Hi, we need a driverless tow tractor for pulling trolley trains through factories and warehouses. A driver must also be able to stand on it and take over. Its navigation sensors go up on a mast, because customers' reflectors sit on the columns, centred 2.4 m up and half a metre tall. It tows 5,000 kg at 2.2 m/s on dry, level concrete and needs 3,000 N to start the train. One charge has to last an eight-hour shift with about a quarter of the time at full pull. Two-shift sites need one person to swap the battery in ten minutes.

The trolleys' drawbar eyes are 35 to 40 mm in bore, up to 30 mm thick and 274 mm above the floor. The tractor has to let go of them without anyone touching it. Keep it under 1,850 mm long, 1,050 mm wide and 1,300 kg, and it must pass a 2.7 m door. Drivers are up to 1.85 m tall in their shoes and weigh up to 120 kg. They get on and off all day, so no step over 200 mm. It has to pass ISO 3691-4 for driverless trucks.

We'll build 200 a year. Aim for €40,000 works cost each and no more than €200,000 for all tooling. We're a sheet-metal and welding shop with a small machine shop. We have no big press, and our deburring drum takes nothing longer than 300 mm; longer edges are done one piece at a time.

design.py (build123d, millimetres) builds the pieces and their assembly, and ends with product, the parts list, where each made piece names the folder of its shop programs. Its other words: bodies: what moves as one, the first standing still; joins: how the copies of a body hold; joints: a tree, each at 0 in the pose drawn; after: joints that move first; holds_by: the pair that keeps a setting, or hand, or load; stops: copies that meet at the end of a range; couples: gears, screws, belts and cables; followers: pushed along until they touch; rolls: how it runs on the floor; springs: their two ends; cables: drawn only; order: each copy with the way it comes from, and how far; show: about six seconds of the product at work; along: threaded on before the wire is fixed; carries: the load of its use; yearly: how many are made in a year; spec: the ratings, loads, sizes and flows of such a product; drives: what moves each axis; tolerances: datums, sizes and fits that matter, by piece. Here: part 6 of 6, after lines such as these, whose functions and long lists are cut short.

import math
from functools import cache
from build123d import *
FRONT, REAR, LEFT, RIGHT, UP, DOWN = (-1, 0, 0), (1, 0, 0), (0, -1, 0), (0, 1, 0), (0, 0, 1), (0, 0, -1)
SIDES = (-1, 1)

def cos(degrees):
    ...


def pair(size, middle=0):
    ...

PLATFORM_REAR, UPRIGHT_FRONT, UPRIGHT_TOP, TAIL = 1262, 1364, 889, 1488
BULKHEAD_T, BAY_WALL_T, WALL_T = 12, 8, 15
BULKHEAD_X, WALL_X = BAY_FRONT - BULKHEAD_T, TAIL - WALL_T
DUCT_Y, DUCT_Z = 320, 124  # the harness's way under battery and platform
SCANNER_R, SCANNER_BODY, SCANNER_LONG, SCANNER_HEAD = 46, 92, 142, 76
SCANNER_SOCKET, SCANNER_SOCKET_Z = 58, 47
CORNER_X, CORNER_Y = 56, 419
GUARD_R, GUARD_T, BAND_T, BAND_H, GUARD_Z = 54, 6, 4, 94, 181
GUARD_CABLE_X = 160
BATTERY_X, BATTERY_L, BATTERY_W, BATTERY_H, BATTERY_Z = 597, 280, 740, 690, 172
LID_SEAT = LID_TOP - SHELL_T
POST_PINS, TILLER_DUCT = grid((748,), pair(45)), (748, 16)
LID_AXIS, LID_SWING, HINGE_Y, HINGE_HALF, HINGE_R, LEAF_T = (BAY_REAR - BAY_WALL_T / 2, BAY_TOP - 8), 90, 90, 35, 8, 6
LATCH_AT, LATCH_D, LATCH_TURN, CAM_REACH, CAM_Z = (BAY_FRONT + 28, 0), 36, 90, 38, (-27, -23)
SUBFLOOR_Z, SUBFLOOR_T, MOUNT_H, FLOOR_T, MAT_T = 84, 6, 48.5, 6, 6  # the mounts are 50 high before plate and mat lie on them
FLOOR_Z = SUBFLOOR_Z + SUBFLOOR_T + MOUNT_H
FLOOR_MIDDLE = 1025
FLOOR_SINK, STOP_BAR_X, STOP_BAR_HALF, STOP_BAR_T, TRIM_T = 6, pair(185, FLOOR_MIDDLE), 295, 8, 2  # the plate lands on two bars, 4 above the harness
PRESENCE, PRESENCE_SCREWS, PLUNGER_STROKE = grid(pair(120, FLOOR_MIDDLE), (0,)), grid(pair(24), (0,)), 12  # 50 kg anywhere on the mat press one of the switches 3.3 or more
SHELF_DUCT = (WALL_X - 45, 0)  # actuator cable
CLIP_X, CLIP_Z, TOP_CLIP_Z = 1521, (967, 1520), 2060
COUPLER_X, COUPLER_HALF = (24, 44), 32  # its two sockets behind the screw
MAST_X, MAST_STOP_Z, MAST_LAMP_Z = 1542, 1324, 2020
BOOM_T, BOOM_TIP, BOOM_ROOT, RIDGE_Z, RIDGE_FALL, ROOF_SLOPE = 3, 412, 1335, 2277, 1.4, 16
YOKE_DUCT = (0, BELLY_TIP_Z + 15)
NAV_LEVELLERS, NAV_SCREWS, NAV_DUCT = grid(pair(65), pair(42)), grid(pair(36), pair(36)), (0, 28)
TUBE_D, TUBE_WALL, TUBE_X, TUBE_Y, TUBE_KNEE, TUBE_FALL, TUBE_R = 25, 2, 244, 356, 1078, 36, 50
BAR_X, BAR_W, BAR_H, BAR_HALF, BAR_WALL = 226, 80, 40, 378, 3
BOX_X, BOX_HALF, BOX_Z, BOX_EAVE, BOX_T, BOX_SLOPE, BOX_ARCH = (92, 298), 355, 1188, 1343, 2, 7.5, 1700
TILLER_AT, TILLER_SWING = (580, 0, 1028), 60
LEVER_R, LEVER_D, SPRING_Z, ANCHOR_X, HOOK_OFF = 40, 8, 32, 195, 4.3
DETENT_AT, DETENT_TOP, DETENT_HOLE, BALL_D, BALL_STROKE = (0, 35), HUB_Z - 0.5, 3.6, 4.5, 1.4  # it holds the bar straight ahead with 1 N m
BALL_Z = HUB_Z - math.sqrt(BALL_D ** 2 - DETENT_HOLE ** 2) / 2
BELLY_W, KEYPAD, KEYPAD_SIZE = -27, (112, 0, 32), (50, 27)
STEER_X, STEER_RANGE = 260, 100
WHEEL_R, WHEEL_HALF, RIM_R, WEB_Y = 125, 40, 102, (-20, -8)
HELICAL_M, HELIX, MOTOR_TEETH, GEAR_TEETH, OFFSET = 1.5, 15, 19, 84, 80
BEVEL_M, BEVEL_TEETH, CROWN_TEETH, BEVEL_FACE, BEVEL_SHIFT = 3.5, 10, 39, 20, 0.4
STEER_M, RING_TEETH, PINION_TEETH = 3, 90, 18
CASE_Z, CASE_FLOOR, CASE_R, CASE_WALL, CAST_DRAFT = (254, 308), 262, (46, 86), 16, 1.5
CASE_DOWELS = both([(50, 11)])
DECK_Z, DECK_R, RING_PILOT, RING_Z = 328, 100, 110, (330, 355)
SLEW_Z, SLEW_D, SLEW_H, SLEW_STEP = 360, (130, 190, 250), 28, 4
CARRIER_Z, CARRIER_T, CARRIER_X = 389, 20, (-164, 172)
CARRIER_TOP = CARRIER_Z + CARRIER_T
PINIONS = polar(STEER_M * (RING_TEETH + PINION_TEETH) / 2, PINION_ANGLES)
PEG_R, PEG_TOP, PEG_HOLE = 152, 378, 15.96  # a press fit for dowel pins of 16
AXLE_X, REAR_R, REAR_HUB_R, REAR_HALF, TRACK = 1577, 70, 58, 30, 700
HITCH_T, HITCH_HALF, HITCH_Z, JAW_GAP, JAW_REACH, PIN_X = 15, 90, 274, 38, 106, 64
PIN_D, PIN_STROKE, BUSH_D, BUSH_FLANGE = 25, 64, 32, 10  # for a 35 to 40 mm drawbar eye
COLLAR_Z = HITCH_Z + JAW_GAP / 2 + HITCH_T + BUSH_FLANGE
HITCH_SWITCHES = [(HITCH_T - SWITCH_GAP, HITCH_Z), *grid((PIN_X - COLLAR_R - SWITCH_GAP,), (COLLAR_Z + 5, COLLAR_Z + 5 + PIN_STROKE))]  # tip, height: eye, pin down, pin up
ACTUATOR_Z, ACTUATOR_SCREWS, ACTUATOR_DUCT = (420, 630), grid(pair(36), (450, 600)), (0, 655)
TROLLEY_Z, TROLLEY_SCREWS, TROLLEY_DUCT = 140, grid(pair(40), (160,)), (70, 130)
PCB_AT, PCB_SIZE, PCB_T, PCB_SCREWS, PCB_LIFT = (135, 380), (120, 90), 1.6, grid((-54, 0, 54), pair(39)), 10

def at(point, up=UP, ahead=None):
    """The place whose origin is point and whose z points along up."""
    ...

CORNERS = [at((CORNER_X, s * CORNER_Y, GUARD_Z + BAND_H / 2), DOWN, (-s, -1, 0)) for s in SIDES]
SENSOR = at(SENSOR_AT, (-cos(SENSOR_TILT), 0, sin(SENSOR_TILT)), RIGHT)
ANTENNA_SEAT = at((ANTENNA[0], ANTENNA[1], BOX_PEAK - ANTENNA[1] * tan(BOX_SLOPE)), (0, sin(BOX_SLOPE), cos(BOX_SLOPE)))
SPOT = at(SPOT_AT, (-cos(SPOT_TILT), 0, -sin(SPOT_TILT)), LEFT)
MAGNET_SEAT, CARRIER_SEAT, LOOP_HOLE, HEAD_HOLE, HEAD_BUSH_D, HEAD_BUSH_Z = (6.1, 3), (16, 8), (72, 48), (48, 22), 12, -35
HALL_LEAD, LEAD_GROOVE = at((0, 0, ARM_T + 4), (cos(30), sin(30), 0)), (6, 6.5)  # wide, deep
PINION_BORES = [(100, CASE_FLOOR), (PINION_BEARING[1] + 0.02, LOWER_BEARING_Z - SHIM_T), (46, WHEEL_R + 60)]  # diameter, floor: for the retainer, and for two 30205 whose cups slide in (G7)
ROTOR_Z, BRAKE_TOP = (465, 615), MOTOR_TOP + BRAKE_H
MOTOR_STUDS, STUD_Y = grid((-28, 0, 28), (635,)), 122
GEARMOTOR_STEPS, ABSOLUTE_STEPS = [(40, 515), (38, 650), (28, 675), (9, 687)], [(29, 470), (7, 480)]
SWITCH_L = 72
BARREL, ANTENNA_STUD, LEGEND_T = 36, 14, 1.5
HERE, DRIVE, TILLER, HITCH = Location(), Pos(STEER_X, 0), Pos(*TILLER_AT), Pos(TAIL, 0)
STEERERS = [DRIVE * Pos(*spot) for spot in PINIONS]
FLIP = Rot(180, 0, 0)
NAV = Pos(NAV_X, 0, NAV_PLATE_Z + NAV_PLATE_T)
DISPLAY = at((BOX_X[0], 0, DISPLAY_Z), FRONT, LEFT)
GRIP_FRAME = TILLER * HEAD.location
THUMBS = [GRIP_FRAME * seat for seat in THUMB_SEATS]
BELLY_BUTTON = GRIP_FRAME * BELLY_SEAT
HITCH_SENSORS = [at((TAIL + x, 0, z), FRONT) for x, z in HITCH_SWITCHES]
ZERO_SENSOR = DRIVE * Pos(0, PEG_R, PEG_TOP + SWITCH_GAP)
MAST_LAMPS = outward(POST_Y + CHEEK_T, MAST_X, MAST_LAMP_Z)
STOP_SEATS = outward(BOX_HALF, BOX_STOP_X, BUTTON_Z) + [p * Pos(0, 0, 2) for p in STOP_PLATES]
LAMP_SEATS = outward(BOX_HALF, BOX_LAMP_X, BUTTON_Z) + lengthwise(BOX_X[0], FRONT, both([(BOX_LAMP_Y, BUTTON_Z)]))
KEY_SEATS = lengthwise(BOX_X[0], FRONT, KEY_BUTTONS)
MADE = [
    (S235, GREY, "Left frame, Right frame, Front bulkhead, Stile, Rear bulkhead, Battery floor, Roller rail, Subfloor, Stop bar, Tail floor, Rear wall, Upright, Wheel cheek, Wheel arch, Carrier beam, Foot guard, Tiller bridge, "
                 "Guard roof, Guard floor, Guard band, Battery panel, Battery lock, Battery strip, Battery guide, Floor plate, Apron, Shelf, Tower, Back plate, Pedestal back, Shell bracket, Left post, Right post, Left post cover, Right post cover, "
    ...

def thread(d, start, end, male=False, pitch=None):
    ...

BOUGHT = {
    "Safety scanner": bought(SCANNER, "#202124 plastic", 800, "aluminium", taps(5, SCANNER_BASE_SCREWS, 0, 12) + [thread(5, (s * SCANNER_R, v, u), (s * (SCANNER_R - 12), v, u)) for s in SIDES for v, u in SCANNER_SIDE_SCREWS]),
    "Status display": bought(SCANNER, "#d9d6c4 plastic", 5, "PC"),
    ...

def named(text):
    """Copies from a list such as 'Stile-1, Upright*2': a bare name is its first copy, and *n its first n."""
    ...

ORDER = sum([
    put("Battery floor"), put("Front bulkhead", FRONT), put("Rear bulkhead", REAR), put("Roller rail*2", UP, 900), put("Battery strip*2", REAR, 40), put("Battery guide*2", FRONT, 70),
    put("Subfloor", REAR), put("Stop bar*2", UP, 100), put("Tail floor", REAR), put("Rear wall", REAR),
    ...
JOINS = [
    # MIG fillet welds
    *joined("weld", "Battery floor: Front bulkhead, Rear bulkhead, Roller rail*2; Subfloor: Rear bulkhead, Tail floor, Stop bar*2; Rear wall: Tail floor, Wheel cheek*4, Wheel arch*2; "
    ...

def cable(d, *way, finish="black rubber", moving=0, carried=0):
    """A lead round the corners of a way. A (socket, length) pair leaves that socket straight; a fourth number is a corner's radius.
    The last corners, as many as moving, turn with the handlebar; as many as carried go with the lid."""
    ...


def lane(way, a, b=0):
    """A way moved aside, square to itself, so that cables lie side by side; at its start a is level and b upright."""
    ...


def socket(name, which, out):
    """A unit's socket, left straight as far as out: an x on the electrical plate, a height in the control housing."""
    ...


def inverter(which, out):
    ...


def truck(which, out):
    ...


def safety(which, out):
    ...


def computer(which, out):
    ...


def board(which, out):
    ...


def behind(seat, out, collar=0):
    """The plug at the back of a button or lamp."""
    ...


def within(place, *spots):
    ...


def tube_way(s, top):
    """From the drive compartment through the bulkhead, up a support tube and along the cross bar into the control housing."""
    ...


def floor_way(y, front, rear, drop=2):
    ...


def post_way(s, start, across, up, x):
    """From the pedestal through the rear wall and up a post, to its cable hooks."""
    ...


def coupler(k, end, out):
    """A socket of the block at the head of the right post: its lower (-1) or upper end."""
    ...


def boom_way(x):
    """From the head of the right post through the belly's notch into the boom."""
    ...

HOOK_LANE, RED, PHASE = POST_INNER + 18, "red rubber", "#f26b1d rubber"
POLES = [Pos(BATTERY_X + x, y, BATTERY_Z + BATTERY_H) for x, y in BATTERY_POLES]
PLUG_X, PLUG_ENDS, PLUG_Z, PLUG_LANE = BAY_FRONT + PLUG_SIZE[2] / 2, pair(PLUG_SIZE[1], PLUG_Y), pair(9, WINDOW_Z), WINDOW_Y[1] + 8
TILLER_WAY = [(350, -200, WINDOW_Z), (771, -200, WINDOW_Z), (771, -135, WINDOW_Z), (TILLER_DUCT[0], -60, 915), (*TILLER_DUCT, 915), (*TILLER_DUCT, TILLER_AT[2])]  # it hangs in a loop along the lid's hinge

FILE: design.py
BOX_LANE = (BOX_X[0] + 23, 1292)
CABLES = [
    # traction rail
    *[cable(13, (pole, z - BATTERY_Z - BATTERY_H), (PLUG_X, pole.position.Y, z), (PLUG_X, PLUG_ENDS[1], z), finish=finish) for pole, z, finish in zip(POLES, PLUG_Z, ("black rubber", RED))],
    cable(13, (PLUG_X, PLUG_ENDS[0], PLUG_Z[1]), (PLUG_X, PLUG_LANE, PLUG_Z[1]), (340, PLUG_LANE, PLUG_Z[1]), (340, 277, 934), socket("Main fuse", "in", 340), finish=RED),
    cable(13, socket("Main fuse", "out", 312), socket("Main contactor", "in", 312), finish=RED),
    cable(13, socket("Main contactor", "out", 306), inverter("plus", 306), finish=RED),
    cable(13, (PLUG_X, PLUG_ENDS[0], PLUG_Z[0]), (PLUG_X, PLUG_LANE, PLUG_Z[0]), (315, PLUG_LANE, PLUG_Z[0]), (315, 307, 930), socket("Main fuse", "minus in", 315)),
    cable(13, socket("Main fuse", "minus out", 306), inverter("minus", 306)),
    *[cable(11, inverter(phase, STEER_X + x), (at((STEER_X + x, STUD_Y, z), RIGHT), inverter(phase, 0)[0].position.Y - STUD_Y), finish=PHASE) for phase, (x, z) in zip("WVU", MOTOR_STUDS)],
    cable(7, socket("Main contactor", "steering", 332), socket("Main fuse", "steering in", 332), finish=RED),
    cable(8, socket("Main fuse", "steering", 350), (355, 170, 735), (364, 70, 750), (364, -70, 640), socket("Steering inverter", "supply", 330)),
    cable(9, socket("Steering inverter", "motor", 330), (330, -215, 680), (300, -215, 730), (STEERERS[0] * Pos(0, 0, GEARMOTOR_STEPS[-1][1]), 60)),
    cable(5, inverter("encoder", 332), (300, 120, 795), (DRIVE * Pos(0, 0, BRAKE_TOP + 46), 28)),
    # control rail
    cable(6, socket("Main fuse", "control", 352), (352, 130, 800), socket("Converter", "in", 340)),
    cable(6, socket("Converter", "out", 352), truck("supply", 352)),
    cable(6, socket("Converter", "hitch", 360), socket("Hitch relay", "in", 360)),
    cable(4, truck("hitch", 300), socket("Hitch relay", "coil", 300)),
    cable(5, truck("contactor", 338), (338, 100, 772), socket("Main contactor", "coil", 330)),
    cable(5, truck("brake", 310), (DRIVE * at((0, -82, BRAKE_TOP - 16), LEFT), 35)),
    cable(5, truck("traction", 345), (352, -110, 700), (352, 60, 700), inverter("bus", 330)),
    cable(4, truck("horn", 360), (372, -110, 640), socket("Horn", "supply", 364)),
    cable(4, truck("fan", 360), socket("Fan", "supply", 368)),
    cable(5, truck("steering", 350), socket("Steering inverter", "bus", 350)),
    cable(5, truck("zero", 312), (312, -240, 520), (150, -240, 490), (150, 0, 490), (165, 150, 490), (ZERO_SENSOR * Pos(0, 0, SWITCH_L), 35)),
    cable(5, truck("absolute", 355), (355, -185, 640), (STEERERS[1] * Pos(0, 0, ABSOLUTE_STEPS[-1][1]), 50)),
    # handlebar
    cable(3, truck("angle", 350), *lane(TILLER_WAY, 3)[:-1], (TILLER_DUCT[0] - 3, TILLER_DUCT[1], TILLER_AT[2] + 15), *within(TILLER, (100, 36, 12)), (TILLER * HALL_LEAD * Pos(0, 0, 15), 55), carried=6),

    cable(4, truck("keypad", 325), *lane(TILLER_WAY, -2.5)[:-1], (TILLER_DUCT[0] + 2.5, TILLER_DUCT[1], TILLER_AT[2] + 21), *within(TILLER, (*LOOP_HOLE, 21), (*LOOP_HOLE, 84), (46, 80, 80), (22, 58, 73)),
          *within(GRIP_FRAME, (*HEAD_HOLE, -60), (*HEAD_HOLE, -10), (90, 10, -10), (90, 10, KEYPAD[2])), moving=5, carried=11),
    *[cable(3, (thumb * Pos(0, 0, -16) * FLIP, 18), *within(GRIP_FRAME, (100, s * 16, 0), (100, s * 16, KEYPAD[2])), moving=4) for thumb, s in zip(THUMBS, SIDES)],
    cable(3, (BELLY_BUTTON * Pos(0, 0, -14) * FLIP, 58), *within(GRIP_FRAME, (136, 0, KEYPAD[2])), moving=3),
    # console trunk and scanners
    cable(9, truck("console", 325), *lane(tube_way(-1, 1338), 0, -3), safety("trunk", 1338)),
    *[cable(6, (CORNERS[k] * at((0, 0, SCANNER_SOCKET_Z), (-s * cos(45), -cos(45), 0)) * Pos(0, 0, SCANNER_SOCKET), GUARD_CABLE_X - CORNER_X - SCANNER_SOCKET), (GUARD_CABLE_X, s * 355, GUARD_Z),
            (385, s * 355, GUARD_Z), (385, s * 355, 860), *lane(tube_way(s, 1325), 0, 5), safety(name, 1328)) for k, (s, name) in enumerate(zip(SIDES, ("left scanner", "right scanner")))],
    cable(4, socket("Converter", "key", 345), (345, -120, 900), *lane(tube_way(-1, 1316), 5.5, 3.5), (215, -292, 1316), (143, -245, 1316), (143, -105, 1316), behind(KEY_SEATS[0], 15)),
    # each mast scanner's lead is three plugged lengths, so that control housing, chassis and boom are wired apart
    cable(6, socket("Network switch", "navigation", 1275), *lane(tube_way(1, 1275), 4, -2.5)[::-1], (378, 334, 850), (378, 334, 512), socket("Mast coupler", "navigation in", 378)),
    cable(6, socket("Network switch", "boom", 1290), *lane(tube_way(1, 1290), -4, -2.5)[::-1], (366, 226, 890), (366, 342, 870), (366, 342, 512), socket("Mast coupler", "boom in", 366)),
    cable(6, socket("Mast coupler", "navigation out", 378), (378, 345, 488), (409, 345, 440), (409, 345, 300), *floor_way(DUCT_Y + 4, 409, 1400), *post_way(1, 1400, 5, 5, MAST_X + 6),
          (MAST_X + 6, HOOK_LANE, MAST_LAMP_Z - 60), coupler(0, -1, 25)),
    cable(6, socket("Mast coupler", "boom out", 366), (366, 300, 470), (416, 337, 435), (416, 337, 300), *floor_way(DUCT_Y - 4, 416, 1410), *post_way(1, 1410, 5, -5, MAST_X + 13),
          (MAST_X + 13, HOOK_LANE, MAST_LAMP_Z - 55), coupler(1, -1, 25)),
    cable(6, coupler(0, 1, 25), *boom_way(CLIP_X + COUPLER_X[0]), (NAV * Pos(*NAV_DUCT) * FLIP, 60)),
    cable(6, coupler(1, 1, 25), *boom_way(CLIP_X + COUPLER_X[1]), (CLIP_X + COUPLER_X[1], 0, 2225), (1380, 0, 2228), (BOOM_TIP - 12, *YOKE_DUCT), (SENSOR * at((0, -SCANNER_R - 4, SCANNER_SOCKET_Z), LEFT), 27)),
    # within the control housing
    cable(5, behind(STOP_SEATS[0], 22, LEGEND_T), (184, -294, 1305), safety("left stop", 1305)),
    cable(5, behind(STOP_SEATS[1], 25, LEGEND_T), (184, 280, 1312), safety("right stop", 1312)),
    cable(4, behind(LAMP_SEATS[0], 20), (270, -292, 1298), (262, -248, 1298), safety("left lamp", 1298)),
    cable(4, behind(LAMP_SEATS[1], 20), (268, 285, 1320), (268, -100, 1312), safety("right lamp", 1302)),
    cable(4, behind(LAMP_SEATS[2], 20), (148, -300, BOX_LANE[1]), (BOX_LANE[0], -275, BOX_LANE[1]), (BOX_LANE[0], -222, BOX_LANE[1]), safety("left front lamp", 1298)),
    cable(4, behind(LAMP_SEATS[3], 20), (148, 300, BOX_LANE[1]), (BOX_LANE[0], 275, BOX_LANE[1]), (BOX_LANE[0], 220, BOX_LANE[1]), (150, 170, 1335), (150, -100, 1335), safety("right front lamp", 1304)),
    cable(4, behind(KEY_SEATS[1], 25), (200, -105, 1296), computer("button", 1296)),
    cable(5, (DISPLAY * Pos(-50, 16, -22) * FLIP, 25), computer("display", 1284)),
    cable(3, behind(ANTENNA_SEAT, 36, BARREL - ANTENNA_STUD), computer("antenna", 1300)),
    cable(5, safety("computer", 1304), computer("safety", 1304)),
    cable(5, safety("switch", 1316), (185, 0, 1316), socket("Network switch", "safety", 1290)),
    cable(5, computer("switch", 1284), socket("Network switch", "computer", 1284)),
    cable(4, safety("spot", 1308), (TUBE_X + 3, -264, 1308), (TUBE_X + 3, -264, BOX_Z - BAR_H / 2), (BAR_X, 0, BOX_Z - BAR_H / 2), (BAR_X, 0, 1104), (SPOT * Pos(0, 0, -42) * FLIP, 20)),
    # rear trunk and rear board
    cable(9, truck("rear", 322), (412, -345, 600), (412, -345, 300), *floor_way(-4 - DUCT_Y, 412, 1385, 1), (1385, -4 - DUCT_Y, 290), board("trunk", 76)),
    cable(6, socket("Hitch relay", "out", 312), (312, -335, 842), (420, -335, 600), (420, -335, 300), *floor_way(4 - DUCT_Y, 420, 1360, 3), (1360, 4 - DUCT_Y, 345), board("hitch supply", 103)),
    cable(4, *[(at((x, y + 14, SUBFLOOR_Z + 21), RIGHT), 20) for x, y in PRESENCE]),
    cable(4, (at((PRESENCE[1][0], -14, SUBFLOOR_Z + 21), LEFT), 30), *floor_way(7.5 - DUCT_Y, PRESENCE[1][0], 1345, -1.5), (1345, 7.5 - DUCT_Y, 320), board("platform", 118)),
    *[cable(4, (sensor * Pos(0, 0, SWITCH_L), 20), board(name, out)) for sensor, name, out in zip(HITCH_SENSORS, ("eye", "pin down", "pin up"), (54, 32, 20))],
    cable(6, (HITCH * Pos(35, 0, ACTUATOR_Z[1]), ACTUATOR_DUCT[1] - ACTUATOR_Z[1]), (SHELF_DUCT[0], *ACTUATOR_DUCT), (*SHELF_DUCT, 520), board("actuator", 33)),
    cable(5, (HITCH * at((35, 30, TROLLEY_DUCT[1]), RIGHT), TROLLEY_DUCT[0] - 30), (WALL_X - 35, *TROLLEY_DUCT), board("scanner", 25)),
    *[cable(5, board(side + " stop", out), *post_way(s, WALL_X - PCB_LIFT - out, -5, 5, MAST_X - 1), (MAST_X, s * 254, MAST_STOP_Z - 60),
            behind(seat, 18.5, LEGEND_T)) for s, side, seat, out in zip(SIDES, ("left", "right"), STOP_SEATS[2:], (130, 40))],
    cable(4, board("left lamp", 68), *post_way(-1, WALL_X - PCB_LIFT - 68, -5, -5, MAST_X + 16), (MAST_X + 16, -HOOK_LANE, TOP_CLIP_Z + 40), (MAST_X, -290, TOP_CLIP_Z + 40), (MAST_LAMPS[0] * FLIP, 20)),
    cable(4, board("right lamp", 26), *post_way(1, WALL_X - PCB_LIFT - 26, -5, -5, MAST_X + 20), (MAST_X + 20, HOOK_LANE, MAST_LAMP_Z - 100), (MAST_X, 285, MAST_LAMP_Z - 55), (MAST_LAMPS[1] * FLIP, 25)),
]
PLUNGERS = ("front plunger", "rear plunger")
PLANNED = {"Rear wall": [thread(12, (-WALL_T, 0, z), (0, 0, z), pitch=1) for _, z in HITCH_SWITCHES], "Carrier": [thread(12, (0, PEG_R, CARRIER_TOP), (0, PEG_R, CARRIER_Z), pitch=1)]}

product = {
    "name": "Automated tow tractor with sensor mast, 5 t",
    "yearly": 200,
    "pieces": {**{name: {"folder": name.lower().replace(" ", "_"), "material": material, "finish": finish, **({"threads": PLANNED[name]} if name in PLANNED else {})}
                  for material, finish, names in MADE for name in names.split(", ")}, **BOUGHT},
    "bodies": {
        "frame": named("Left frame"),
        "swivel": named("Gear housing, Gear deck, Side cover, Cover O-ring, Sealing cap, Drain plug, Level plug, Breather, Axle seal, Motor seal, Wheel side cup, Cover side cup, Pinion cup*2, Pinion shim*2, Bearing retainer, Retainer screw*4, "
                        "Side cover screw*6, Deck dowel*2, Deck screw*8, Stop peg, Ring gear, Ring screw*6, Slewing inner ring"),
        "drive wheel": named("Wheel shaft, Drive rim, Drive tyre, Wheel bolt*5, Wheel side cone, Cover side cone, Axle sleeve, Crown wheel, Crown shim, Axle washer, Axle nut"),
        "layshaft": named("Bevel pinion, Pinion cone*2, Pinion sleeve, Helical wheel, Pinion nut"),
        "rotor": named("Traction rotor, Motor pinion, Motor pin, Brake disc, Drive encoder hub"),
        "steering pinion": named("Steering output, Steering pinion-1, Pinion pin-1"),
        "encoder pinion": named("Absolute encoder shaft, Steering pinion-2, Pinion pin-2"),
        "left wheel": named("Rear hub-1, Rear tyre-1, Wheel bearing outer-1, Wheel bearing outer-2"),
        "right wheel": named("Rear hub-2, Rear tyre-2, Wheel bearing outer-3, Wheel bearing outer-4"),
        "hitch pin": named("Hitch pin, Actuator rod, Rod pin"),
        "platform": named("Floor plate, Mat, Mat sleeve*6, Mat screw*6, Floor mount cap*6, Striker screw*2"),
        "front plunger": named("Presence plunger-1"),
        "rear plunger": named("Presence plunger-2"),
        "lid": named("Tiller bridge, Lid, Lid sleeve*4, Lid screw*4, Lid hinge leaf*2, Leaf screw*4, Latch housing, Panel nut-13, Small cable bush-7, Small cable bush-8, Tiller post*2, Tiller bolt*2, Tiller plate, Tiller housing, "
                     "Tiller housing screw*3, Tiller bearing outer*2, Tiller angle sensor, Hall screw*2, Lever pin, Centring spring, Detent sleeve, Tiller cover, Tiller cover screw*4"),
        "latch": named("Latch stem, Latch cam, Cam screw"),
        "detent": named("Detent ball"),
        "handlebar": named("Tiller hub, Lower head shell, Upper head shell, Head shell screw*6, Tiller bearing inner*2, Tiller spacer, Hub circlip, Magnet carrier, Hub magnet, Stop stud, Stud screw, Neck screw*4, "
                           "Head bush, Keypad, Keypad screw*2, Thumb throttle*2, Belly button, Panel nut-12"),
    },
    "joins": JOINS,
    "joints": [
        {"name": "steering", "type": "hinge", "on": "frame", "moves": "swivel", "at": [STEER_X, 0, SLEW_Z], "axis": UP, "range": pair(STEER_RANGE)},
        {"name": "drive", "type": "hinge", "on": "swivel", "moves": "drive wheel", "at": [STEER_X, 0, WHEEL_R], "axis": RIGHT},
        {"name": "layshaft", "type": "hinge", "on": "swivel", "moves": "layshaft", "at": [STEER_X, OFFSET, CASE_FLOOR], "axis": UP},
        {"name": "rotor", "type": "hinge", "on": "swivel", "moves": "rotor", "at": [STEER_X, 0, DECK_Z], "axis": UP},  # its bearings are in the fixed stator, on the steering axis; its angle is counted from the swivel
        *[{"name": name, "type": "hinge", "on": "frame", "moves": name, "at": [STEER_X + x, y, CARRIER_TOP], "axis": UP} for name, (x, y) in zip(("steering pinion", "encoder pinion"), PINIONS)],
        *[{"name": name, "type": "hinge", "on": "frame", "moves": name, "at": [AXLE_X, s * TRACK / 2, REAR_R], "axis": RIGHT} for name, s in zip(("left wheel", "right wheel"), SIDES)],
        {"name": "hitch", "type": "slide", "on": "frame", "moves": "hitch pin", "at": [TAIL + PIN_X, 0, COLLAR_Z], "axis": UP, "range": [0, PIN_STROKE]},
        {"name": "lid", "type": "hinge", "on": "frame", "moves": "lid", "at": [LID_AXIS[0], 0, LID_AXIS[1]], "axis": RIGHT, "range": [0, LID_SWING], "after": {"latch": LATCH_TURN}, "holds_by": named("Lid hinge, Lid hinge leaf")},
        {"name": "latch", "type": "hinge", "on": "lid", "moves": "latch", "at": [*LATCH_AT, LID_SEAT], "axis": UP, "range": [0, LATCH_TURN], "holds_by": named("Latch housing, Latch stem")},
        {"name": "handlebar", "type": "hinge", "on": "lid", "moves": "handlebar", "at": TILLER_AT, "axis": UP, "range": pair(TILLER_SWING), "holds_by": "hand"},
        {"name": "detent", "type": "slide", "on": "lid", "moves": "detent", "at": [TILLER_AT[0], DETENT_AT[1], TILLER_AT[2] + BALL_Z], "axis": UP, "range": [-BALL_STROKE, 0]},
        {"name": "platform", "type": "slide", "on": "frame", "moves": "platform", "at": [FLOOR_MIDDLE, 0, FLOOR_Z], "axis": UP, "range": [-FLOOR_SINK, 0], "holds_by": "load"},  # it floats on the mounts, and tilts a little too
        *[{"name": name, "type": "slide", "on": "frame", "moves": name, "at": [*spot, FLOOR_Z], "axis": UP, "range": [-PLUNGER_STROKE, 0]} for name, spot in zip(PLUNGERS, PRESENCE)],
    ],
    "followers": [*[{"joint": name, "between": [f"Presence plunger-{k + 1}", f"Striker screw-{k + 1}"], "toward": 1} for k, name in enumerate(PLUNGERS)],
                  {"joint": "detent", "between": named("Detent ball, Tiller hub"), "toward": 1}],
    "stops": [*[{"joint": "handlebar", "at": s * TILLER_SWING, "between": named("Stop stud, Tiller housing")} for s in SIDES], {"joint": "platform", "at": -FLOOR_SINK, "between": named("Floor plate, Stop trim")},
              {"joint": "lid", "at": 0, "between": named("Tiller bridge, Front bulkhead")}, {"joint": "lid", "at": LID_SWING, "between": named("Lid hinge leaf, Lid hinge")},
              *[{"joint": "latch", "at": angle, "between": named("Latch stem, Latch housing")} for angle in (0, LATCH_TURN)]],
    "couples": [
        {"follows": "layshaft", "drive": "drive", "ratio": -CROWN_TEETH / BEVEL_TEETH, "between": named("Bevel pinion, Crown wheel")},
        {"follows": "rotor", "drive": "layshaft", "ratio": -GEAR_TEETH / MOTOR_TEETH, "between": named("Motor pinion, Helical wheel")},
        *[{"follows": name, "drive": "steering", "ratio": -RING_TEETH / PINION_TEETH, "between": [f"Steering pinion-{k + 1}", "Ring gear-1"]} for k, name in enumerate(("steering pinion", "encoder pinion"))],
    ],
    # Traction rail: battery 24 V, 320 A plug, 250 A fuse, main contactor, single cores of 50 mm2; 145 A at rated pull and speed, 172 A in the plug. It feeds the traction
    # inverter (350 A peak, three phases of 35 mm2 to the motor), which also reads the drive encoder. All other cables are multi-core and carry their own return.
    # Steering rail: from behind the main contactor, 50 A fuse, 2 x 6 mm2, steering inverter (17 A rated, 35 A at peak torque; phases, encoder and brake, 0.4 A, in one cable).
    # Control rail: 15 A fuse, converter 24 V 12 A, 9.7 A with all on. The key switch turns the converter on; with the key out, the contactor is open and all rails are dead.
    # It feeds the truck controller, which switches the brake (1.7 A), the coils of contactor and hitch relay, horn and fan, and reads the absolute encoder,
    # the straight-ahead switch, the handlebar's angle sensor (5 V) and its keypad (throttles, belly button).
    # Hitch rail: from the converter through the hitch relay, 2 x 1.5 mm2, 3 A, to the H-bridge on the rear board and to nothing else.
    # Console trunk, 24 V 3 A, CAN and safety lines: safety controller (corner scanners, two stops, four lamps, spot lamp), computer (display, button,
    # antenna) and switch (navigation and boom scanners, with their 24 V).
    # Rear trunk, 24 V 0.7 A, CAN and safety lines: rear board (its logic, three hitch switches, mast lamps); the mast stops, the two platform switches
    # (two channels, in parallel) and the trolley scanner pass through it to the safety controller.
    # Any stop button opens both channels: the safety controller's two outputs, which run in the console trunk and supply the truck controller's contactor, relay,
    # brake and enable outputs, fall. The contactor and the hitch relay drop, all three drives lose their torque, and both brakes close: the steering motor's
    # holds 260 N m at the ring gear, against the 25 N m with which the traction brake turns the swivel.
    # The truck slows itself in bends: the safety controller holds speed and pull, by the steering angle, to 0.04 g sideways (in an emergency stop with a driver
    # at the platform's edge, a rear wheel lifts at 0.07 g). Outside the routes that are kept clear of overhanging loads it holds the truck to 0.3 m/s.
    # The battery is charged with the lid open.
    "cables": CABLES,
    "springs": [{"copy": "Centring spring-1", "from": ["handlebar", [TILLER_AT[0] + LEVER_R + HOOK_OFF, 0, TILLER_AT[2] + SPRING_Z]], "to": ["lid", [TILLER_AT[0] + ANCHOR_X - HOOK_OFF, 0, TILLER_AT[2] + SPRING_Z]]}],
    "rolls": {"along": FRONT, "wheels": [["drive", "Drive tyre-1"], ["left wheel", "Rear tyre-1"], ["right wheel", "Rear tyre-2"]], "driven_by": "drive"},
    "drives": [
        {"joint": "drive", "by": named("Traction stator, Traction rotor"), "rated": 155, "peak": 420, "speed": 1010, "brake": True, "with": "steering"},
        {"joint": "steering", "by": named("Steering gearmotor, Steering output"), "rated": 200, "peak": 400, "speed": 75, "brake": True},
        {"joint": "hitch", "by": named("Hitch actuator, Actuator rod"), "rated": 400, "peak": 500, "speed": 25, "brake": True},
    ],
    "carries": [{"on": ["Mat-1"], "newtons": 1200}],
    "tolerances": {name: {"general": "ISO 2768-mK", "datums": [[0, -38, CASE_Z[1]], [*seat]], "features": [{"at": [x, y, z], "d": 8, "size": "H7", "position": 0.02} for x, y in CASE_DOWELS]}
                   for name, seat, z in (("Gear housing", (PINION_BORES[1][0] / 2, OFFSET, CASE_FLOOR - 8), CASE_Z[1] - 6), ("Gear deck", (RING_PILOT / 2, 0, DECK_Z - 1.5), CASE_Z[1] + 6))},
    "order": ORDER,
    "show": [{"move": {"hitch": PIN_STROKE}, "seconds": 0.7}, {"move": {"drive": 150}, "seconds": 1}, {"move": {"hitch": 0}, "seconds": 0.7}, {"light": True, "seconds": 0.3},
             {"move": {"drive": -420}, "seconds": 2}, {"move": {"platform": -FLOOR_SINK}, "seconds": 0.3}, {"move": {"steering": 90, "handlebar": 54}, "seconds": 1},
             {"move": {"steering": -90, "handlebar": -54}, "seconds": 1.4}, {"move": {"steering": 0, "handlebar": 0, "platform": 0}, "seconds": 0.8}],
    "spec": {"grams": 1050000,
             "size": [1652, 946, 2415], "volts": 24, "watts": 1200, "run_hours": 8, "rpm": 2900,  # watts: the mean over a shift; 3,500 at rated pull
             "loads": [{"on": "Hitch pin-1", "newtons": 3000, "way": REAR, "at": [TAIL + PIN_X, 0, HITCH_Z]}]},
}
